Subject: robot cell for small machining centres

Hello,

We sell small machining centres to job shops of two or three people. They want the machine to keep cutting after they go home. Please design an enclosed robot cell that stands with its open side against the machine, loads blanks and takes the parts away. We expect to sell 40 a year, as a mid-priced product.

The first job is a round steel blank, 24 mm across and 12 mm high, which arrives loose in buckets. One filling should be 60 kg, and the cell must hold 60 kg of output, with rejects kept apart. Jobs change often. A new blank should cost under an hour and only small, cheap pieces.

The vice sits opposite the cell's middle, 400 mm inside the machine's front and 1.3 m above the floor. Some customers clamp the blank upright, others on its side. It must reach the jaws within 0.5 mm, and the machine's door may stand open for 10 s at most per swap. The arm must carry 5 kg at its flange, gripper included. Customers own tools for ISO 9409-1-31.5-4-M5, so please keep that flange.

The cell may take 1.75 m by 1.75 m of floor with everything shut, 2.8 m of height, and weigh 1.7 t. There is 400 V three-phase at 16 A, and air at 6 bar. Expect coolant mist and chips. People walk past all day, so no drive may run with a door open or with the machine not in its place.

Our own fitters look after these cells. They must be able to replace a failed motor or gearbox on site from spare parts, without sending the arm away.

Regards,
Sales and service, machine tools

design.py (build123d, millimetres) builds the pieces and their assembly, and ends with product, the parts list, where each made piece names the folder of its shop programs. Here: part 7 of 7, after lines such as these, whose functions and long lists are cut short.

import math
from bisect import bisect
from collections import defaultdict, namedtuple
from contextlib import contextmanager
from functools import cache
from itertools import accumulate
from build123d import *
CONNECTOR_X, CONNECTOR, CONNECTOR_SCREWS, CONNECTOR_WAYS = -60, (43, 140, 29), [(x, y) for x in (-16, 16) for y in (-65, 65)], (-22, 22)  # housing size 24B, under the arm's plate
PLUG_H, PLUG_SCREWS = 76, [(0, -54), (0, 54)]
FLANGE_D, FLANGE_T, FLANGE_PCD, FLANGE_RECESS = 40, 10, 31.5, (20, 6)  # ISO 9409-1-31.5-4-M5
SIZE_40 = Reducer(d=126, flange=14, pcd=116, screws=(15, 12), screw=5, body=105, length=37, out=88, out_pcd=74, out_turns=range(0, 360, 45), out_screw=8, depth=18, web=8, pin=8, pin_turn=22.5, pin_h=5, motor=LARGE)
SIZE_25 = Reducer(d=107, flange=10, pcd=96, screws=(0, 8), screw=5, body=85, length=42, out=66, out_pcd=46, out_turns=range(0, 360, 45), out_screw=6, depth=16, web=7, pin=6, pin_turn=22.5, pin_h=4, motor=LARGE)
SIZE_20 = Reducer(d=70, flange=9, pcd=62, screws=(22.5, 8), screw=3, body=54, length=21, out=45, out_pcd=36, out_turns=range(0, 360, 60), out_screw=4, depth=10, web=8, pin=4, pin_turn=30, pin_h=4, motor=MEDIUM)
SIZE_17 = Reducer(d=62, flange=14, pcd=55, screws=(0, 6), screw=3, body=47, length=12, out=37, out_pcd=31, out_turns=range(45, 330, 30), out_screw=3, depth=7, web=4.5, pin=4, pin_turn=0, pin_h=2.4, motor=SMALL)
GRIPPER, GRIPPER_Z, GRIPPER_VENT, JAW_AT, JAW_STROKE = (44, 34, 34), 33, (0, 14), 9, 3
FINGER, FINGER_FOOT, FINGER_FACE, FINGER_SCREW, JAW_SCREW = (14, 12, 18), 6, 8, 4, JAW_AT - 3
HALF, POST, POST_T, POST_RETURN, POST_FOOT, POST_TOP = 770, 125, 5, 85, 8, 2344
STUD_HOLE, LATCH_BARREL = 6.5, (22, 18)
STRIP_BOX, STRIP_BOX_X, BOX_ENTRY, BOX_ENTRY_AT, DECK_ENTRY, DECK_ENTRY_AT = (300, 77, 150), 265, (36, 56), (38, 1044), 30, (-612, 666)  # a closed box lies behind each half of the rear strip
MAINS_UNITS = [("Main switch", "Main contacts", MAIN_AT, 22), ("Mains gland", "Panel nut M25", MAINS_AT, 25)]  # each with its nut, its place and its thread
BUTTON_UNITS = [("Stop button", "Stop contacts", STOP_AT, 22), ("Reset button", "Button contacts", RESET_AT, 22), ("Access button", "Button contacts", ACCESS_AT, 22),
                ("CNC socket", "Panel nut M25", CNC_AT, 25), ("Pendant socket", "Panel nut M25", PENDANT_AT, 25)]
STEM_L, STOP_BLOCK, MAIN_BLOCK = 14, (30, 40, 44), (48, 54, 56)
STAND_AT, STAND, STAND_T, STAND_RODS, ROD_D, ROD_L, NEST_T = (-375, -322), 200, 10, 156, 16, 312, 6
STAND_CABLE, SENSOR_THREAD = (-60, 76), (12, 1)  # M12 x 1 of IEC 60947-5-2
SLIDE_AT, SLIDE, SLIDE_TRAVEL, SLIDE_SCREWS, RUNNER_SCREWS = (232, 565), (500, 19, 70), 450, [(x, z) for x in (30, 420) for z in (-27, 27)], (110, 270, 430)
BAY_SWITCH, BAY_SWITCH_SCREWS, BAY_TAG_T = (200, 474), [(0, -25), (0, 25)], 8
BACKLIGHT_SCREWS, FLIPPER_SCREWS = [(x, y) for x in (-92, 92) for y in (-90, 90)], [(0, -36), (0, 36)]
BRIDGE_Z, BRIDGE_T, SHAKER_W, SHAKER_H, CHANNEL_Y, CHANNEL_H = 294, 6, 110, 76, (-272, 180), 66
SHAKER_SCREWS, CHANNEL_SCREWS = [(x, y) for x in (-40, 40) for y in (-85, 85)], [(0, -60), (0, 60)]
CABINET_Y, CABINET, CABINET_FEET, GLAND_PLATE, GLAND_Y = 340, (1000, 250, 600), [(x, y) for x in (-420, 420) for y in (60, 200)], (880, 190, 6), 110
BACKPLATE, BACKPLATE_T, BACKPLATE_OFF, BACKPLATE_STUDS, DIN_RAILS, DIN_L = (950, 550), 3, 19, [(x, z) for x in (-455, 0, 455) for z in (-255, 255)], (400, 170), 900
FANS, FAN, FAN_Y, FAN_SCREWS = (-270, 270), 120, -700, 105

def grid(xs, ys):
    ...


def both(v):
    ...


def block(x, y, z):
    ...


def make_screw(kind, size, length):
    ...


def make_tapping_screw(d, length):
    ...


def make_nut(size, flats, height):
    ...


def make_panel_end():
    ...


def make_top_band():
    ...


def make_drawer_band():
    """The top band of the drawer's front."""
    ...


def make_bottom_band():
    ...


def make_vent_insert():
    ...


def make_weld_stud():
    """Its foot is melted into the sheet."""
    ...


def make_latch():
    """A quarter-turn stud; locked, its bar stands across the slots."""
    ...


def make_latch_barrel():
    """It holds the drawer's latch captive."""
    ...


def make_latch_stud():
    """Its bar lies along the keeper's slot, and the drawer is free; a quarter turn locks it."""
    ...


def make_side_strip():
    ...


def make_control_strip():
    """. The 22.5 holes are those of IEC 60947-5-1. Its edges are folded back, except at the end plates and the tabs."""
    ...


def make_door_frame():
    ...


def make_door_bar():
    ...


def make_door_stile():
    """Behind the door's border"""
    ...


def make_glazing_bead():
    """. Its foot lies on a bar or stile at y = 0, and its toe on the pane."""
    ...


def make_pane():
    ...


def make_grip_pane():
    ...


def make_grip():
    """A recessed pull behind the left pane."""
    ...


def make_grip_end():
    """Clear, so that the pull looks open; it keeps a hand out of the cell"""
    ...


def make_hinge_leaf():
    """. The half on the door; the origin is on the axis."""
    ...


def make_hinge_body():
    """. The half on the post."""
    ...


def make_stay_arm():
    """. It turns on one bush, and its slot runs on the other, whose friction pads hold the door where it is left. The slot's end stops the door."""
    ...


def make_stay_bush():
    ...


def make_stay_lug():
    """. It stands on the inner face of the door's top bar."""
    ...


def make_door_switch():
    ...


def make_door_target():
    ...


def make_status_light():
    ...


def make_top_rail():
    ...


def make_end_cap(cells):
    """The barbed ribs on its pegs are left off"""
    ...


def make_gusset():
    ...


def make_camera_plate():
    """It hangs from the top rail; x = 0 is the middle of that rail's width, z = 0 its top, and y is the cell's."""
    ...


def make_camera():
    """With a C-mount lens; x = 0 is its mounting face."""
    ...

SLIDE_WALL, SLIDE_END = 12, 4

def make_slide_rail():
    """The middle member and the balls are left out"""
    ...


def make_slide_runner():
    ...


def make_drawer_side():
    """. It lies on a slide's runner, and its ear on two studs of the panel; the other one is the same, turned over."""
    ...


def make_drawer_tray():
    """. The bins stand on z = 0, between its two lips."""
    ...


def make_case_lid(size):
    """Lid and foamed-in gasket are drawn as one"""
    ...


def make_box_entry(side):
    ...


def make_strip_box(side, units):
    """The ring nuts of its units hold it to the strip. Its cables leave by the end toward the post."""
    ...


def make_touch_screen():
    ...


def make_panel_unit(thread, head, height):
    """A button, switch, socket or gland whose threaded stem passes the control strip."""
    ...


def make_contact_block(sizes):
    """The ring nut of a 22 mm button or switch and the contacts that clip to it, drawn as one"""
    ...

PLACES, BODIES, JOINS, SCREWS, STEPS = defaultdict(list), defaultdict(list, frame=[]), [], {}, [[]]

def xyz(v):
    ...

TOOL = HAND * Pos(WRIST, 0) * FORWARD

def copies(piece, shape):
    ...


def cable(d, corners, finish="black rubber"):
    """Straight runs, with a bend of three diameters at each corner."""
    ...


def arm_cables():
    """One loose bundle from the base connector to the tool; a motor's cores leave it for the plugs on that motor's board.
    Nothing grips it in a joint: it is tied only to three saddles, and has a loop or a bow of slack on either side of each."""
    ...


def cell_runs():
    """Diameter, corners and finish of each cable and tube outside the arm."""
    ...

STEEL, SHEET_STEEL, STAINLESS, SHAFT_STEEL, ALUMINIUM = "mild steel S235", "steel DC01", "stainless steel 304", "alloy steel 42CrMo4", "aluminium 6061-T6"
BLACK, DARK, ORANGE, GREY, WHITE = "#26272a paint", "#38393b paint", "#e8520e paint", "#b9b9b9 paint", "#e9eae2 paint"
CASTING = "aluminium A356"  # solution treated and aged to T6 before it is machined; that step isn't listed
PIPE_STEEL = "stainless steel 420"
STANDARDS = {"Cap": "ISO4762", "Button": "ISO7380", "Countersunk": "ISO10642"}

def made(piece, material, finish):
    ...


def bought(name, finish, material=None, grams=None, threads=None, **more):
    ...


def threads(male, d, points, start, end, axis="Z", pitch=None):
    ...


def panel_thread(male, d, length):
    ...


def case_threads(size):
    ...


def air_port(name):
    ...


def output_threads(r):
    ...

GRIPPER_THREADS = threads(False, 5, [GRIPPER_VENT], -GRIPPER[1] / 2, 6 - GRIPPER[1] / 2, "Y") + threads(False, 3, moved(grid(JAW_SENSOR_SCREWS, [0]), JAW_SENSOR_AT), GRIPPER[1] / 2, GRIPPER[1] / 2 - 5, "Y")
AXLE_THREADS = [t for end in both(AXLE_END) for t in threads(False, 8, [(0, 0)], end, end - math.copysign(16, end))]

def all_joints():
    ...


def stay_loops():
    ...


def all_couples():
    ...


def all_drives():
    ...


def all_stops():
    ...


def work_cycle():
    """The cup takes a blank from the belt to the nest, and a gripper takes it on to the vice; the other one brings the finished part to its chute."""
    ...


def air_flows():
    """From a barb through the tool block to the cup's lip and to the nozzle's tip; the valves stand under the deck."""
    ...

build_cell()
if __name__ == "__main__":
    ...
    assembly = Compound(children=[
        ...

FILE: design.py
        *copies("Cap screw M6x70", make_screw("Cap", 6, 70)),  # Cap screw M6x70
        *copies("End cap", make_end_cap(1)),  # End cap
        *copies("Gusset", make_gusset()),  # Gusset
        *copies("Button screw M6x40", make_screw("Button", 6, 40)),  # Button screw M6x40
        *copies("Top rail", make_top_rail()),  # Top rail
        *copies("Camera plate", make_camera_plate()),  # Camera plate
        *copies("Camera", make_camera()),  # Camera
        *copies("Cap screw M3x8", make_screw("Cap", 3, 8)),  # Cap screw M3x8
        *copies("Status light", make_status_light()),  # Status light
        *copies("Side strip", make_side_strip()),  # Side strip
        *copies("Door switch", make_door_switch()),  # Door switch
        *copies("Cap screw M4x20", make_screw("Cap", 4, 20)),  # Cap screw M4x20
        *copies("Door frame", make_door_frame()),  # Door frame
        *copies("Door bar", make_door_bar()),  # Door bar
        *copies("Stay lug", make_stay_lug()),  # Stay lug
        *copies("Door stile", make_door_stile()),  # Door stile
        *copies("Hinge leaf", make_hinge_leaf()),  # Hinge leaf
        *copies("Hinge body", make_hinge_body()),  # Hinge body
        *copies("Door target", make_door_target()),  # Door target
        *copies("Pane", make_pane()),  # Pane
        *copies("Glazing bead", make_glazing_bead()),  # Glazing bead
        *copies("Bead screw", make_tapping_screw(4.2, 9.5)),  # Bead screw
        *copies("Stay arm", make_stay_arm()),  # Stay arm
        *copies("Stay bush", make_stay_bush()),  # Stay bush
        *copies("Button screw M5x20", make_screw("Button", 5, 20)),  # Button screw M5x20
        *copies("Control strip", make_control_strip()),  # Control strip
        *copies("Weld stud", make_weld_stud()),  # Weld stud
        *copies("Nut M5", make_nut(5, 8, 4.7)),  # Nut M5
        *copies("Touch screen", make_touch_screen()),  # Touch screen
        *copies("Mains box", make_strip_box(1, MAINS_UNITS)),  # Mains box
        *copies("Mains entry", make_box_entry(1)),  # Mains entry

        *copies("Button box", make_strip_box(-1, BUTTON_UNITS)),  # Button box
        *copies("Button entry", make_box_entry(-1)),  # Button entry
        *copies("Box lid", make_case_lid(STRIP_BOX)),  # Box lid
        *copies("Stop button", make_panel_unit(22, 40, 30)),  # Stop button
        *copies("Stop contacts", make_contact_block(STOP_BLOCK)),  # Stop contacts
        *copies("Reset button", make_panel_unit(22, 24, 12)),  # Reset button
        *copies("Button contacts", make_contact_block(STOP_BLOCK)),  # Button contacts
        *copies("Access button", make_panel_unit(22, 24, 12)),  # Access button
        *copies("Main switch", make_panel_unit(22, 44, 28)),  # Main switch
        *copies("Main contacts", make_contact_block(MAIN_BLOCK)),  # Main contacts
        *copies("Mains gland", make_panel_unit(25, 28, 26)),  # Mains gland
        *copies("Panel nut M25", make_nut(25, 32, 6)),  # Panel nut M25
        *copies("CNC socket", make_panel_unit(25, 26, 20)),  # CNC socket
        *copies("Pendant socket", make_panel_unit(25, 26, 20)),  # Pendant socket
        *copies("Air inlet", make_panel_unit(16, 20, 20)),  # Air inlet
        *copies("Panel nut M16", make_nut(16, 22, 5)),  # Panel nut M16
        *copies("Grip pane", make_grip_pane()),  # Grip pane
        *copies("Grip", make_grip()),  # Grip
        *copies("Grip end", make_grip_end()),  # Grip end
        *copies("Cap screw M4x6", make_screw("Cap", 4, 6)),  # Cap screw M4x6
        *copies("Panel end", make_panel_end()),  # Panel end
        *copies("Bottom band", make_bottom_band()),  # Bottom band
        *copies("Top band", make_top_band()),  # Top band
        *copies("Vent insert", make_vent_insert()),  # Vent insert
        *copies("Latch", make_latch()),  # Latch
        *copies("Bay tag", block(both(12.5), both(25), (0, BAY_TAG_T))),  # Bay tag
        *copies("Drawer band", make_drawer_band()),  # Drawer band
        *copies("Latch barrel", make_latch_barrel()),  # Latch barrel
        *copies("Latch stud", make_latch_stud()),  # Latch stud
        *copies("Panel nut M22", make_nut(LATCH_BARREL[0], 27, 5)),  # Panel nut M22
        *copies("Drawer tray", make_drawer_tray()),  # Drawer tray
        *copies("Drawer side", make_drawer_side()),  # Drawer side
        *copies("Slide rail", make_slide_rail()),  # Slide rail
        *copies("Slide runner", make_slide_runner()),  # Slide runner
    ])

    product = {
        "name": "T-Flexicell robotic CNC tending cell",
        "yearly": 40,
        "pieces": {
            "Post": made("Post", STEEL, BLACK),
            "Foot plate": made("Foot plate", STEEL, BLACK),
            "Post cap": made("Post cap", STEEL, BLACK),
            "Low rail": made("Low rail", STEEL, BLACK),
            "High rail": made("High rail", STEEL, BLACK),
            "Bay rail": made("Bay rail", STEEL, BLACK),
            "Cross beam": made("Cross beam", STEEL, BLACK),
            "Latch keeper": made("Latch keeper", STEEL, BLACK),
            "Panel hook": made("Panel hook", STEEL, BLACK),
            "Levelling foot": bought("levelling foot 80 mm M16, 15 kN", "zinc steel", "steel", 480, threads(True, 16, [(0, 0)], 26, 90)),
            "Nut M16": {"bought": "ISO4032 M16"},
            "Floor": made("Floor", STEEL, BLACK),
            "Arm controller": bought("six-axis arm controller 200 V 2 kVA, IP54, logic on 24 V, with safe torque off and safe axis, speed and zone limits", "light grey paint", "steel", 30000),
            "Transformer": bought("transformer 400 V to 200 V 3 kVA in an IP54 case", "light grey paint", "steel", 42000),
            "Vision computer": bought("vision computer 24 V 45 W, IP54", "light grey paint", "steel", 3800),
            "Cabinet": bought("steel cabinet 1000 x 600 x 250, IP66", "light grey paint", "steel", 18000, case_threads(CABINET) + threads(True, 6, BACKPLATE_STUDS, BACKPLATE_OFF, BACKPLATE_OFF + 14, "Y")),
            "Gland plate": bought("membrane gland plate 880 x 190 with its gasket, IP65", "light grey plastic", "PA6", 900),
            "Cabinet lid": bought("screw-on lid 1000 x 600 with gasket and earthing screws, IP66", "light grey paint", "steel", 8000),
            "Backplate": made("Backplate", "galvanised steel DX51D", "zinc steel"),
            "Mounting rail": bought("top hat rail 35 x 7.5 x 900", "zinc steel", "steel"),
            "Breaker": bought("circuit breaker 3-pole 400 V 16 A", "light grey plastic", "PA6", 380),
            "Contactor": bought("safety contactor 4-pole 400 V 18 A, coil 24 V", "light grey plastic", "PA6", 480),
            "Power supply": bought("power supply 400 V to 24 V 30 A", "light grey plastic", "PA6", 1500),
            "Safety relay": bought("two-channel safety relay 24 V", "light grey plastic", "PA6", 200),
            "PLC": bought("PLC 24 V with 24 inputs and 24 outputs of 2 A", "light grey plastic", "PA6", 530),
            "Network switch": bought("network switch, 8 ports with PoE, 24 V", "light grey plastic", "PA6", 300),
            "Terminal row": bought("row of 48 terminals with fuses, 24 V and earth", "light grey plastic", "PA6", 520),
            "Feeder driver": bought("motor and coil driver 24 V 6 A", "light grey plastic", "PA6", 250),
            "Transformer breaker": bought("transformer protection breaker 3-pole 400 V 4 to 6.3 A", "light grey plastic", "PA6", 350),
            "Supply breaker": bought("circuit breaker 3-pole 400 V 3 A", "light grey plastic", "PA6", 380),
            "Drive breaker": bought("circuit breaker 3-pole 230 V 8 A", "light grey plastic", "PA6", 380),
            "Air regulator": bought("filter regulator with dump valve, 6 bar, 24 V", "light grey plastic", "aluminium", 650, air_port("Air regulator")),
            "Valve block": bought("valve block with vacuum ejector, 6 bar, 24 V", "light grey plastic", "aluminium", 800, air_port("Valve block")),
            "Pressure switch": bought("pressure switch M10 x 1, 0 to 10 bar, 24 V", "nickel", "brass", 45, threads(True, 10, [(0, 0)], 0, -8, pitch=1)),
            "Vacuum switch": bought("vacuum switch M10 x 1, -1 to 0 bar, 24 V", "nickel", "brass", 45, threads(True, 10, [(0, 0)], 0, -8, pitch=1)),
            "Lock nut M4": {"bought": "ISO10511 M4"},
            "Fan plate": made("Fan plate", SHEET_STEEL, BLACK),
            "Fan": bought("filter fan 120 mm 24 V 4 W", "light grey plastic", "PBT", 260, threads(False, 4, grid(both(FAN_SCREWS / 2), both(FAN_SCREWS / 2)), 0, 10)),
            "Toothed washer M5": bought("toothed lock washer DIN 6798 M5 with earth lug", "zinc steel", "steel"),
            "Bay back": made("Bay back", SHEET_STEEL, BLACK),
            "Bay front side": made("Bay front side", SHEET_STEEL, BLACK),
            "Bay rear side": made("Bay rear side", SHEET_STEEL, BLACK),
            "Bay shelf": made("Bay shelf", SHEET_STEEL, BLACK),
            "Bay shim": made("Bay shim", STAINLESS, "stainless steel"),
            "Bay switch": bought("RFID safety switch, 24 V", "black plastic", "PBT", 90, threads(False, 4, BAY_SWITCH_SCREWS, 0, 10)),
            "Bin": bought("Euro bin 400 x 300 x 220, drilled for four M6 screws", "grey plastic", "PP", 1200),
            "Bin mat": bought("cushion mat for a Euro bin 400 x 300, with four 20 mm holes", "black rubber", "rubber NBR"),
            "Deck": made("Deck", STEEL, BLACK),
            "Deck entry": bought("membrane grommet 30 mm, IP65", "black rubber", "rubber EPDM"),
            "Chute half": made("Chute half", SHEET_STEEL, BLACK),
            "Chute slide": made("Chute slide", SHEET_STEEL, BLACK),
            "Edge strip": made("Edge strip", STEEL, BLACK),
            "Large washer M6": bought("large washer ISO 7093 M6", "zinc steel", "steel"),
            "Feeder base": made("Feeder base", STEEL, BLACK),
            "Cable bush 30": bought("split cable bush 30 mm", "black rubber", "rubber EPDM"),
            "Pick bed": made("Pick bed", STEEL, GREY),
            "Pick front cheek": made("Pick front cheek", STEEL, GREY),
            "Pick rear cheek": made("Pick rear cheek", STEEL, GREY),
            "Belt stop": made("Belt stop", STEEL, GREY),
            "Bridge": made("Bridge", STEEL, GREY),
            "Cable bush 10": bought("split cable bush 10 mm", "black rubber", "rubber EPDM"),
            "Lane guide": made("Lane guide", STEEL, GREY),
            "Backlight": bought("infrared backlight 24 V 15 W", "aluminium", "aluminium", 1400, threads(False, 4, BACKLIGHT_SCREWS, 0, -10)),
            "Backlight pane": made("Backlight pane", "acrylic", "white plastic"),
            "Flipper": bought("push solenoid 24 V 20 W, 12 mm, 60 N, with return spring", "zinc steel", "steel", 900, threads(False, 4, FLIPPER_SCREWS, 0, -10)),
            "Flipper striker": bought("push solenoid 24 V 20 W, 12 mm, 60 N, with return spring", "steel", "steel", 110),
            "Drum motor axle": bought("crowned drum motor 60 x 262 with planetary gearbox, 24 V 40 W", "steel", "steel", 1900, AXLE_THREADS),
            "Drum motor shell": bought("crowned drum motor 60 x 262 with planetary gearbox, 24 V 40 W", "stainless steel", "steel", 1200),
            "Axle shim": bought("shim washer DIN 988 8 x 14 x 1", "steel", "steel"),
            "Idler axle": bought("crowned idler roller 60 x 262 with ball bearings", "steel", "steel", 600, AXLE_THREADS),
            "Idler shell": bought("crowned idler roller 60 x 262 with ball bearings", "stainless steel", "steel", 1200),
            "Conveyor belt": bought("translucent conveyor belt 258 x 2110 with a hinge lace", "white rubber", "polyurethane rubber", 1200),
            "Deflector": made("Deflector", STAINLESS, "stainless steel"),
            "Lift bed": made("Lift bed", STEEL, GREY),
            "Lift front cheek": made("Lift front cheek", STEEL, GREY),
            "Lift rear cheek": made("Lift rear cheek", STEEL, GREY),
            "Head hood": made("Head hood", STAINLESS, "stainless steel"),
            "Lift belt": bought("cross-ribbed conveyor belt 258 x 2110 with a hinge lace", "white rubber", "polyurethane rubber", 1400),
            "Lock nut M6": {"bought": "ISO7040 M6"},
            "Column": made("Column", STEEL, BLACK),
            "Skirt": made("Skirt", SHEET_STEEL, BLACK),
            "Skirt corner": made("Skirt corner", SHEET_STEEL, BLACK),
            "Pull": bought("snap-in recessed handle 128 x 34", "black plastic", "PA6"),
            "Rim": made("Rim", "acetal (POM)", "light grey plastic"),
            "Shaker": bought("electromagnetic vibration actuator 24 V 100 W, 300 N, with leaf springs and rubber mounts", "blue paint", "cast iron", 7000),
            "Shaker table": bought("electromagnetic vibration actuator 24 V 100 W, 300 N, with leaf springs and rubber mounts", "aluminium", "aluminium", 900, threads(False, 5, CHANNEL_SCREWS, SHAKER_H, SHAKER_H - 10)),
            "Channel": made("Channel", STAINLESS, "stainless steel"),
            "Channel end": made("Channel end", STAINLESS, "stainless steel"),
            "Hopper side": made("Hopper side", STAINLESS, "stainless steel"),
            "Baffle": made("Baffle", STAINLESS, "stainless steel"),
            "Relief baffle": made("Relief baffle", STAINLESS, "stainless steel"),
            "Hopper end": made("Hopper end", STAINLESS, "stainless steel"),
            "Hood": made("Hood", STAINLESS, "stainless steel"),
            "Hopper leg": made("Hopper leg", STAINLESS, "stainless steel"),
            "Stand foot": made("Stand foot", ALUMINIUM, "aluminium"),
            "Stand rod": made("Stand rod", ALUMINIUM, "aluminium"),
            "Stand top": made("Stand top", ALUMINIUM, "aluminium"),
            "Nest plate": made("Nest plate", "acetal (POM)", "black plastic"),
            "Part sensor": bought("flush inductive sensor M12 x 1, 24 V", "nickel", "brass", 25, threads(True, SENSOR_THREAD[0], [(0, 0)], 0, -STAND_T, pitch=SENSOR_THREAD[1])),
            "Arm plate": made("Arm plate", "steel C45", "nickel"),
            "Pin 6x18": {"bought": "ISO2338 6x18"},
            "Base saddle": bought("bonded cable tie mount with its tie, 35 mm", "black plastic", "PA6"),
            "Base connector": bought("bulkhead connector size 24B, keyed, 108 pins and 4 air contacts, 250 V 10 A", "black plastic", "PA6", 260, threads(False, 5, PLUG_SCREWS, CONNECTOR[2], CONNECTOR[2] - 12)),
            "Trunk plug": bought("screw-locked plug size 24B with cord grip, keyed, 108 pins and 4 air contacts, 250 V 10 A", "black plastic", "PA6", 380),
            "Arm base": made("Arm base", CASTING, WHITE),
            "Air port": bought("bulkhead air port M10 with a sealing cap", "white plastic", "brass", 14, threads(True, 10, [(0, 0)], 0, -7)),
            "Signal sockets": bought("socket block, 2 x M12, 24 V", "black plastic", "PA6", 45),
            "Base gasket": made("Base gasket", "rubber NBR", "white rubber"),
            "Base cover": made("Base cover", "aluminium 5052-H32", WHITE),
            "Encoder battery": bought("encoder backup battery pack 3.6 V with protection", "blue plastic", "PVC", 50),
            "Large motor housing": made("Large motor housing", ALUMINIUM, "aluminium"),
            "6806 outer ring": bought("ball bearing 6806-2RS", "steel", "bearing steel"),
            "6806 inner ring": bought("ball bearing 6806-2RS", "steel", "bearing steel"),
            "Large stator": bought("frameless servo motor 70 x 36, 200 V 730 W, 1.75 N m", "copper", "electrical steel", 525),
            "Large motor shaft": made("Large motor shaft", SHAFT_STEEL, "steel"),
            "Large rotor": bought("frameless servo motor 70 x 36, 200 V 730 W, 1.75 N m", "steel", "steel", 155),
            "Large end shield": made("Large end shield", ALUMINIUM, "aluminium"),
            "Large lead sleeve": bought("silicone sleeve 5 x 6", "red rubber", "silicone"),
            "Large brake": bought("spring-applied brake 24 V 6 W, 2 N m", "blackened steel", "steel", 230),
            "Large brake disc": bought("spring-applied brake 24 V 6 W, 2 N m", "steel", "steel", 35),
            "Large shaft seal": bought("shaft seal 30 x 40 x 4", "black rubber", "rubber FKM"),
            "Size 40 pipe seal": bought("hollow flat strain wave reducer size 40, 80:1, sealed, with crossed roller bearing", "black rubber", "rubber FKM"),
            "Size 40 ring": bought("hollow flat strain wave reducer size 40, 80:1, sealed, with crossed roller bearing", "blackened steel", "steel", 1350),
            "Size 40 output": bought("hollow flat strain wave reducer size 40, 80:1, sealed, with crossed roller bearing", "steel", "steel", 850, output_threads(SIZE_40)),
            "Size 40 wave generator": bought("hollow flat strain wave reducer size 40, 80:1, sealed, with crossed roller bearing", "steel", "steel", 450),
            "Slow size 40 pipe seal": bought("hollow flat strain wave reducer size 40, 100:1, sealed, with crossed roller bearing", "black rubber", "rubber FKM"),
            "Slow size 40 ring": bought("hollow flat strain wave reducer size 40, 100:1, sealed, with crossed roller bearing", "blackened steel", "steel", 1350),
            "Slow size 40 output": bought("hollow flat strain wave reducer size 40, 100:1, sealed, with crossed roller bearing", "steel", "steel", 850, output_threads(SIZE_40)),
            "Slow size 40 wave generator": bought("hollow flat strain wave reducer size 40, 100:1, sealed, with crossed roller bearing", "steel", "steel", 450),
            "Large encoder ring": bought("two-track magnet ring for an absolute encoder, 40 mm", "dark grey plastic", "ferrite", 10),
            "Large spacer": bought("spacer 3.2 x 6 x 6", "brass", "brass"),
            "Large encoder board": made("Large encoder board", "FR4", "green plastic"),
            "Large centre pipe": made("Large centre pipe", PIPE_STEEL, "stainless steel"),
            "Turntable": made("Turntable", ALUMINIUM, WHITE),
            "Large seal": bought("shaft seal 105 x 125 x 8", "black rubber", "rubber NBR", 18),
            "Stop pin": bought("hardened dowel pin ISO 8734 12 x 32", "steel", "bearing steel"),
            "Washer M8": {"bought": "ISO7089 M8"},
            "Shoulder": made("Shoulder", CASTING, WHITE),
            "Buffer pin": bought("hardened dowel pin ISO 8734 16 x 40", "steel", "bearing steel"),
            "Stop buffer": bought("buffer bush 16 x 36 x 12, 92 Shore A", "black rubber", "polyurethane rubber"),
            "Dog spacer": bought("spacer 10.2 x 14 x 5.5", "blackened steel", "steel"),
            "Stop dog": made("Stop dog", "steel C45", "blackened steel"),
            "Shoulder screw": bought("shoulder screw ISO 7379 10 x 16, M8", "blackened steel", "steel", threads=threads(True, 8, [(0, 0)], 0, -13)),
            "Shoulder gasket": made("Shoulder gasket", "rubber NBR", "white rubber"),
            "Shoulder cover": made("Shoulder cover", "PA12", WHITE),
            "Upper arm": made("Upper arm", CASTING, WHITE),
            "Elbow": made("Elbow", CASTING, WHITE),
            "Elbow seal": bought("shaft seal 85 x 100 x 8", "black rubber", "rubber NBR", 12),
            "6812 outer ring": bought("ball bearing 6812-2RS", "steel", "bearing steel"),
            "6812 inner ring": bought("ball bearing 6812-2RS", "steel", "bearing steel"),
            "Size 25 ring": bought("strain wave reducer size 25 with input shaft, 100:1, sealed, with crossed roller bearing", "blackened steel", "steel", 1050),
            "Size 25 output": bought("strain wave reducer size 25 with input shaft, 100:1, sealed, with crossed roller bearing", "steel", "steel", 480, output_threads(SIZE_25)),
            "Size 25 wave generator": bought("strain wave reducer size 25 with input shaft, 100:1, sealed, with crossed roller bearing", "steel", "steel", 300),
            "Washer M6": {"bought": "ISO7089 M6"},
            "Elbow trunnion": made("Elbow trunnion", SHAFT_STEEL, "steel"),
            "Elbow motor housing": made("Elbow motor housing", ALUMINIUM, "aluminium"),
            "Elbow motor pulley": bought("flanged timing pulley HTD 5M, 32 teeth", "aluminium", "aluminium"),
            "Washer M4": {"bought": "ISO7089 M4"},
            "Elbow gear pulley": bought("timing pulley HTD 5M, 32 teeth", "aluminium", "aluminium"),
            "Elbow belt": bought("timing belt HTD 640-5M-12", "black rubber", "rubber CR", 22),
            "Belt gasket": made("Belt gasket", "rubber NBR", "white rubber"),
            "Belt cover": made("Belt cover", "PA12", WHITE),
            "Upper arm saddle": bought("bonded cable tie mount with its tie, 24 mm", "black plastic", "PA6"),
            "Harness gasket": made("Harness gasket", "rubber NBR", "white rubber"),
            "Hub cover": made("Hub cover", "PA12", WHITE),
            "Harness cover": made("Harness cover", "PA12", WHITE),
            "Medium motor housing": made("Medium motor housing", ALUMINIUM, "aluminium"),
            "6804 outer ring": bought("BEARING 6804", "steel", "bearing steel"),
            "6804 inner ring": bought("BEARING 6804", "steel", "bearing steel"),
            "Medium stator": bought("frameless servo motor 50 x 16, 200 V 150 W, 0.4 N m", "copper", "electrical steel", 130),
            "Medium motor shaft": made("Medium motor shaft", SHAFT_STEEL, "steel"),
            "Medium rotor": bought("frameless servo motor 50 x 16, 200 V 150 W, 0.4 N m", "steel", "steel", 28),
            "Medium end shield": made("Medium end shield", ALUMINIUM, "aluminium"),
            "Medium lead sleeve": bought("silicone sleeve 2.5 x 3.5, 8 long", "red rubber", "silicone"),
            "Medium brake": bought("spring-applied brake 24 V 5 W, 0.6 N m", "blackened steel", "steel", 95),
            "Medium brake disc": bought("spring-applied brake 24 V 5 W, 0.6 N m", "steel", "steel", 15),
            "Medium shaft seal": bought("shaft seal 20 x 28 x 4", "black rubber", "rubber FKM"),
            "Size 20 pipe seal": bought("hollow flat strain wave reducer size 20, 80:1, sealed, with crossed roller bearing", "black rubber", "rubber FKM"),
            "Size 20 ring": bought("hollow flat strain wave reducer size 20, 80:1, sealed, with crossed roller bearing", "blackened steel", "steel", 240),
            "Size 20 output": bought("hollow flat strain wave reducer size 20, 80:1, sealed, with crossed roller bearing", "steel", "steel", 130, output_threads(SIZE_20)),
            "Size 20 wave generator": bought("hollow flat strain wave reducer size 20, 80:1, sealed, with crossed roller bearing", "steel", "steel", 100),
            "Medium encoder ring": bought("two-track magnet ring for an absolute encoder, 30 mm", "dark grey plastic", "ferrite", 5),
            "Medium spacer": bought("spacer 3.2 x 6 x 5", "brass", "brass"),
            "Medium encoder board": made("Medium encoder board", "FR4", "green plastic"),
            "Medium centre pipe": made("Medium centre pipe", PIPE_STEEL, "stainless steel"),
            "Hatch gasket": made("Hatch gasket", "rubber NBR", "white rubber"),
            "Elbow cap": made("Elbow cap", "PA12", WHITE),
            "Forearm hub": made("Forearm hub", ALUMINIUM, "aluminium"),
            "Pin 5x10": {"bought": "ISO2338 5x10"},
            "Forearm": made("Forearm", CASTING, WHITE),
            "Wrist": made("Wrist", ALUMINIUM, WHITE),
            "Wrist liner": made("Wrist liner", "PA12", "white plastic"),
            "Belted size 17 ring": bought("flat strain wave reducer size 17 with input shaft, 80:1, sealed, with crossed roller bearing", "blackened steel", "steel", 250),
            "Belted size 17 output": bought("flat strain wave reducer size 17 with input shaft, 80:1, sealed, with crossed roller bearing", "steel", "steel", 68, output_threads(SIZE_17)),
            "Belted size 17 wave generator": bought("flat strain wave reducer size 17 with input shaft, 80:1, sealed, with crossed roller bearing", "steel", "steel", 105),
            "Wrist trunnion": made("Wrist trunnion", SHAFT_STEEL, "steel"),
            "Wrist motor housing": made("Wrist motor housing", ALUMINIUM, "aluminium"),
            "6802 outer ring": bought("BEARING 6802", "steel", "bearing steel"),
            "6802 inner ring": bought("BEARING 6802", "steel", "bearing steel"),
            "Small stator": bought("frameless servo motor 38 x 16, 200 V 100 W, 0.2 N m", "copper", "electrical steel", 68),
            "Small motor shaft": made("Small motor shaft", SHAFT_STEEL, "steel"),
            "Small rotor": bought("frameless servo motor 38 x 16, 200 V 100 W, 0.2 N m", "steel", "steel", 18),
            "Small end shield": made("Small end shield", ALUMINIUM, "aluminium"),
            "Small lead sleeve": bought("silicone sleeve 2.5 x 3.5, 6 long", "red rubber", "silicone"),
            "Small brake": bought("spring-applied brake 24 V 4 W, 0.3 N m", "blackened steel", "steel", 42),
            "Small brake disc": bought("spring-applied brake 24 V 4 W, 0.3 N m", "steel", "steel", 7),
            "Wrist motor pulley": bought("flanged timing pulley 2GT, 40 teeth", "aluminium", "aluminium"),
            "Small encoder ring": bought("two-track magnet ring for an absolute encoder, 24 mm", "dark grey plastic", "ferrite", 2),
            "Small spacer": bought("spacer 2.2 x 4 x 5", "brass", "brass"),
            "Small encoder board": made("Small encoder board", "FR4", "green plastic"),
            "Washer M3": {"bought": "ISO7089 M3"},
            "Wrist gear pulley": bought("timing pulley 2GT, 40 teeth", "aluminium", "aluminium"),
            "Wrist belt": bought("timing belt 308-2GT-6", "black rubber", "rubber CR", 3),
            "Forearm saddle": bought("bonded cable tie mount with its tie, 20 mm", "black plastic", "PA6"),
            "Cheek gasket": made("Cheek gasket", "rubber NBR", "white rubber"),
            "Cheek cover": made("Cheek cover", "PA12", WHITE),
            "Small motor housing": made("Small motor housing", ALUMINIUM, WHITE),
            "Small shaft seal": bought("shaft seal 15 x 23 x 3", "black rubber", "rubber FKM"),
            "Fast size 17 pipe seal": bought("hollow flat strain wave reducer size 17, 50:1, sealed, with crossed roller bearing", "black rubber", "rubber FKM"),
            "Fast size 17 ring": bought("hollow flat strain wave reducer size 17, 50:1, sealed, with crossed roller bearing", WHITE, "steel", 240),
            "Fast size 17 output": bought("hollow flat strain wave reducer size 17, 50:1, sealed, with crossed roller bearing", "steel", "steel", 68, output_threads(SIZE_17)),
            "Fast size 17 wave generator": bought("hollow flat strain wave reducer size 17, 50:1, sealed, with crossed roller bearing", "steel", "steel", 58),
            "Small centre pipe": made("Small centre pipe", PIPE_STEEL, "stainless steel"),
            "Wrist cap": made("Wrist cap", ALUMINIUM, WHITE),
            "Lid gasket": made("Lid gasket", "rubber NBR", "white rubber"),
            "Wrist lid": made("Wrist lid", "PA12", WHITE),
            "Tool flange": made("Tool flange", "steel C45", "nickel"),
            "Tool adapter": made("Tool adapter", ALUMINIUM, "aluminium"),
            "Air fitting": bought("push-in fitting M5 with a blanking plug", "black plastic", "brass", 4, threads(True, 5, [(0, 0)], 0, -4)),
            "Pin 4x10": {"bought": "ISO2338 4x10"},
            "Tool block": made("Tool block", ALUMINIUM, "aluminium"),
            "Barb": bought("barbed fitting M3 with a sealing ring", "brass", "brass", 1, threads(True, 3, [(0, 0)], 0, -3)),
            "Suction cup": bought("suction cup 12 mm on a sprung stem M10 with a sealing ring", "aluminium", "aluminium", 14, threads(True, 10, [(0, 0)], 0, -10)),
            "Nozzle": bought("blow nozzle M5, 2 mm, with a sealing ring", "aluminium", "aluminium", 2, threads(True, 5, [(0, 0)], 0, -4)),
            "O-ring": {"bought": "ORING 4x1.5"},
            "Blank gripper": bought("parallel gripper 40 with a spring-closed air cylinder, 2 x 3 mm, 60 N, 6 bar", "aluminium", "aluminium", 130, GRIPPER_THREADS),
            "Blank gripper jaw": bought("parallel gripper 40 with a spring-closed air cylinder, 2 x 3 mm, 60 N, 6 bar", "blackened steel", "steel", 12, threads(False, 4, [(JAW_SCREW, 0)], GRIPPER[2] + 4, GRIPPER[2] - 4)),
            "Silencer": bought("silencer M5", "black plastic", "brass", 2, threads(True, 5, [(0, 0)], 0, -4)),
            "Jaw sensor": bought("magnetic jaw position sensor with an analogue output, 24 V", "black plastic", "PA6", 4),
            "Finger": made("Finger", ALUMINIUM, "black anodised aluminium"),
            "Part gripper": bought("parallel gripper 40 with a spring-closed air cylinder, 2 x 3 mm, 60 N, 6 bar", "black paint", "aluminium", 130, GRIPPER_THREADS),
            "Part gripper jaw": bought("parallel gripper 40 with a spring-closed air cylinder, 2 x 3 mm, 60 N, 6 bar", "blackened steel", "steel", 12, threads(False, 4, [(JAW_SCREW, 0)], GRIPPER[2] + 4, GRIPPER[2] - 4)),
            "Port plug": bought("screw plug M5", "blackened steel", "steel", 1, threads(True, 5, [(0, 0)], 0, -4)),
            "Sill": made("Sill", STEEL, BLACK),
            "Side rail": made("Side rail", STEEL, BLACK),
            "End plate": made("End plate", STEEL, BLACK),
            "Strip tab": made("Strip tab", STEEL, BLACK),
            "Sill shim": made("Sill shim", STAINLESS, "stainless steel"),
            "Left guide": made("Left guide", STEEL, BLACK),
            "Rope lug": made("Rope lug", STEEL, BLACK),
            "Sheave": bought("rope sheave 42 mm on its stub", "white plastic", "PA6", 30),
            "Right guide": made("Right guide", STEEL, BLACK),
            "Roof beam": made("Roof beam", STEEL, BLACK),
            "Roof side": made("Roof side", STEEL, BLACK),
            "Roof sheet": made("Roof sheet", STEEL, BLACK),
            "Front light": bought("LED front light 24 V 20 W", "dark grey paint", "aluminium", 900),
            "Switch bracket": made("Switch bracket", STEEL, BLACK),
            "Access switch": bought("coded RFID safety switch, two channels, 15 mm range, 24 V", "black plastic", "PBT", 110),
            "Dock switch": bought("coded RFID safety switch for side mounting, two channels, 15 mm range, 24 V", "black plastic", "PBT", 110),
            "Long rail": made("Long rail", "aluminium 6063-T6", "aluminium"),
            "Wide end cap": bought("profile end cap 45 x 90", "dark grey plastic", "PA6"),
            "Cross rail": made("Cross rail", "aluminium 6063-T6", "aluminium"),
            "End cap": bought("profile end cap 45 x 45", "dark grey plastic", "PA6"),
            "Gusset": bought("profile gusset 45", "aluminium", "aluminium"),
            "Top rail": made("Top rail", "aluminium 6063-T6", "aluminium"),
            "Camera plate": made("Camera plate", STEEL, BLACK),
            "Camera": bought("GigE camera 5 MP with C-mount lens, 24 V 3 W", "black paint", "aluminium", 170, threads(False, 3, grid([0], (14, 34)), 0, 6, "X")),
            "Status light": bought("corner status light, LED, 24 V 4 W", "#eef7dc plastic", "PC", 160),
            "Side strip": made("Side strip", SHEET_STEEL, BLACK),
            "Door switch": bought("RFID safety door switch with 500 N locking magnet and ejector, 24 V", "black plastic", "PBT", 140),
            "Door frame": made("Door frame", STEEL, GREY),
            "Door bar": made("Door bar", STEEL, GREY),
            "Stay lug": made("Stay lug", STEEL, GREY),
            "Door stile": made("Door stile", STEEL, GREY),
            "Hinge leaf": bought("concealed weld-on hinge 80 mm", "steel", "mild steel S235", 72),
            "Hinge body": bought("concealed weld-on hinge 80 mm", "steel", "mild steel S235", 130),
            "Door target": bought("RFID door tag with keeper plate", "black plastic", "steel", 70),
            "Pane": made("Pane", "PC", "clear"),  # like the grip's pane and ends, cut from sheet that is coated on both sides against scratches and coolant
            "Glazing bead": made("Glazing bead", SHEET_STEEL, GREY),
            "Bead screw": {"bought": "TAPPING 4.2x9.5", "finish": "zinc steel"},
            "Stay arm": bought("friction door stay 450 mm with an end stop", "blackened steel", "steel", 190),
            "Stay bush": bought("friction door stay 450 mm with an end stop", "blackened steel", "steel", 18),
            "Control strip": made("Control strip", SHEET_STEEL, BLACK),
            "Weld stud": bought("weld stud M5x12", "steel", "mild steel S235", threads=threads(True, 5, [(0, 0)], 1, 12)),
            "Nut M5": {"bought": "ISO4032 M5"},
            "Touch screen": bought("touch screen 7 inch 24 V 10 W, IP65 all round", "black plastic", "PC", 700),
            "Mains box": bought("steel switch box 300 x 150 x 80, IP66", "black paint", "steel", 1300, case_threads(STRIP_BOX)),
            "Mains entry": bought("membrane cable entry for 2 cables, 36 x 56, IP65", "black rubber", "rubber EPDM"),
            "Button box": bought("steel terminal box 300 x 150 x 80, IP66", "black paint", "steel", 1300, case_threads(STRIP_BOX)),
            "Button entry": bought("membrane cable entry for 5 cables, 36 x 56, IP65", "black rubber", "rubber EPDM"),
            "Box lid": bought("screw-on lid 300 x 150 with gasket and earthing screws, IP66", "black paint", "steel", 520),
            "Stop button": bought("emergency stop button 22 mm", "red plastic", "PA6", 30, panel_thread(True, 22, STEM_L)),
            "Stop contacts": bought("holder with two break contacts, 24 V", "black plastic", "PA6", 45, panel_thread(False, 22, STEM_L)),
            "Reset button": bought("push button 22 mm", "blue plastic", "PA6", 15, panel_thread(True, 22, STEM_L)),
            "Button contacts": bought("holder with one make contact, 24 V", "black plastic", "PA6", 35, panel_thread(False, 22, STEM_L)),
            "Access button": bought("push button 22 mm", "white plastic", "PA6", 15, panel_thread(True, 22, STEM_L)),
            "Main switch": bought("lockable main switch handle 22 mm", "yellow plastic", "PA6", 35, panel_thread(True, 22, STEM_L)),
            "Main contacts": bought("shrouded main switch 3-pole 400 V 25 A", "black plastic", "PA6", 160, panel_thread(False, 22, STEM_L)),
            "Mains gland": bought("mains inlet gland M25 with cord grip, 400 V 16 A", "black plastic", "PA6", 20, panel_thread(True, 25, STEM_L)),
            "Panel nut M25": bought("panel nut M25 x 1.5", "black plastic", "PA6", threads=panel_thread(False, 25, 6)),
            "CNC socket": bought("keyed panel socket M25, 19 pins, 24 V", "nickel", "brass", 50, panel_thread(True, 25, STEM_L)),
            "Pendant socket": bought("keyed panel socket M25 with a bridging cap, 19 pins, 24 V", "nickel", "brass", 50, panel_thread(True, 25, STEM_L)),
            "Air inlet": bought("bulkhead air inlet 8 mm, M16", "nickel", "brass", 35, panel_thread(True, 16, STEM_L)),
            "Panel nut M16": bought("panel nut M16 x 1.5", "nickel", "brass", threads=panel_thread(False, 16, 5)),
            "Grip pane": made("Grip pane", "PC", "clear"),
            "Grip": made("Grip", "aluminium 5052-H32", WHITE),
            "Grip end": made("Grip end", "PC", "clear"),
            "Panel end": made("Panel end", SHEET_STEEL, ORANGE),
            "Bottom band": made("Bottom band", SHEET_STEEL, ORANGE),
            "Top band": made("Top band", SHEET_STEEL, ORANGE),
            "Vent insert": made("Vent insert", SHEET_STEEL, DARK),
            "Latch": bought("sprung quarter-turn latch with detent and square drive", "chrome", "zinc", 35),
            "Bay tag": bought("RFID tag", "black plastic", "PBT", 20),
            "Drawer band": made("Drawer band", SHEET_STEEL, ORANGE),
            "Latch barrel": bought("captive quarter-turn latch M22 with detent and square drive", "chrome", "zinc", 35, panel_thread(True, LATCH_BARREL[0], LATCH_BARREL[1])),
            "Latch stud": bought("captive quarter-turn latch M22 with detent and square drive", "chrome", "zinc", 35),
            "Panel nut M22": bought("panel nut M22 x 1.5", "zinc steel", "steel", threads=panel_thread(False, LATCH_BARREL[0], 5)),
            "Drawer tray": made("Drawer tray", STEEL, BLACK),
            "Drawer side": made("Drawer side", STEEL, BLACK),
            "Slide rail": bought("telescopic ball slide 500 x 70, 160 kg a pair, push to open, with hold-in and hold-out detents", "zinc steel", "steel", 1600, threads(False, 5, SLIDE_SCREWS, 0, SLIDE_WALL, "Y")),
            "Slide runner": bought("telescopic ball slide 500 x 70, 160 kg a pair, push to open, with hold-in and hold-out detents", "zinc steel", "steel", 900, threads(False, 5, grid(RUNNER_SCREWS, [0]), SLIDE[1], SLIDE_WALL + 0.5, "Y")),
            **{piece: {"bought": f"{STANDARDS[kind]} M{size}x{length}", "finish": "blackened steel" if kind == "Cap" else "zinc steel"} for piece, (kind, size, length) in SCREWS.items()},
        },
        "bodies": BODIES,
        "joins": JOINS,
        "joints": all_joints(),
        "couples": all_couples(),
        "drives": all_drives(),
        "stops": all_stops(),
        "loops": stay_loops(),
        "followers": [{"joint": "stop dog", "between": ["Stop dog-1", "Stop pin-1"], "pushed": True}],
        "bends": [["Conveyor belt-1", "Flipper striker-1"]],
        "tools": [{"on": "Tool flange-1", "at": xyz(TOOL.position), "payload_kg": 5}],
        "carries": [{"on": ["Hopper side-1", "Hopper side-2"], "newtons": 600}, {"on": ["Drawer tray-1"], "newtons": 600}],
        "order": STEPS[0],
        "cables": arm_cables() + [cable(*run) for run in cell_runs()],
        "show": work_cycle(),
        "spec": {"size": [2 * HALF, None, None], "grams": 1500000, "volts": 400, "watts": 3000, "flows": air_flows(), "mates": [["Tool flange-1", f"PCD {FLANGE_PCD}"]]},
    }
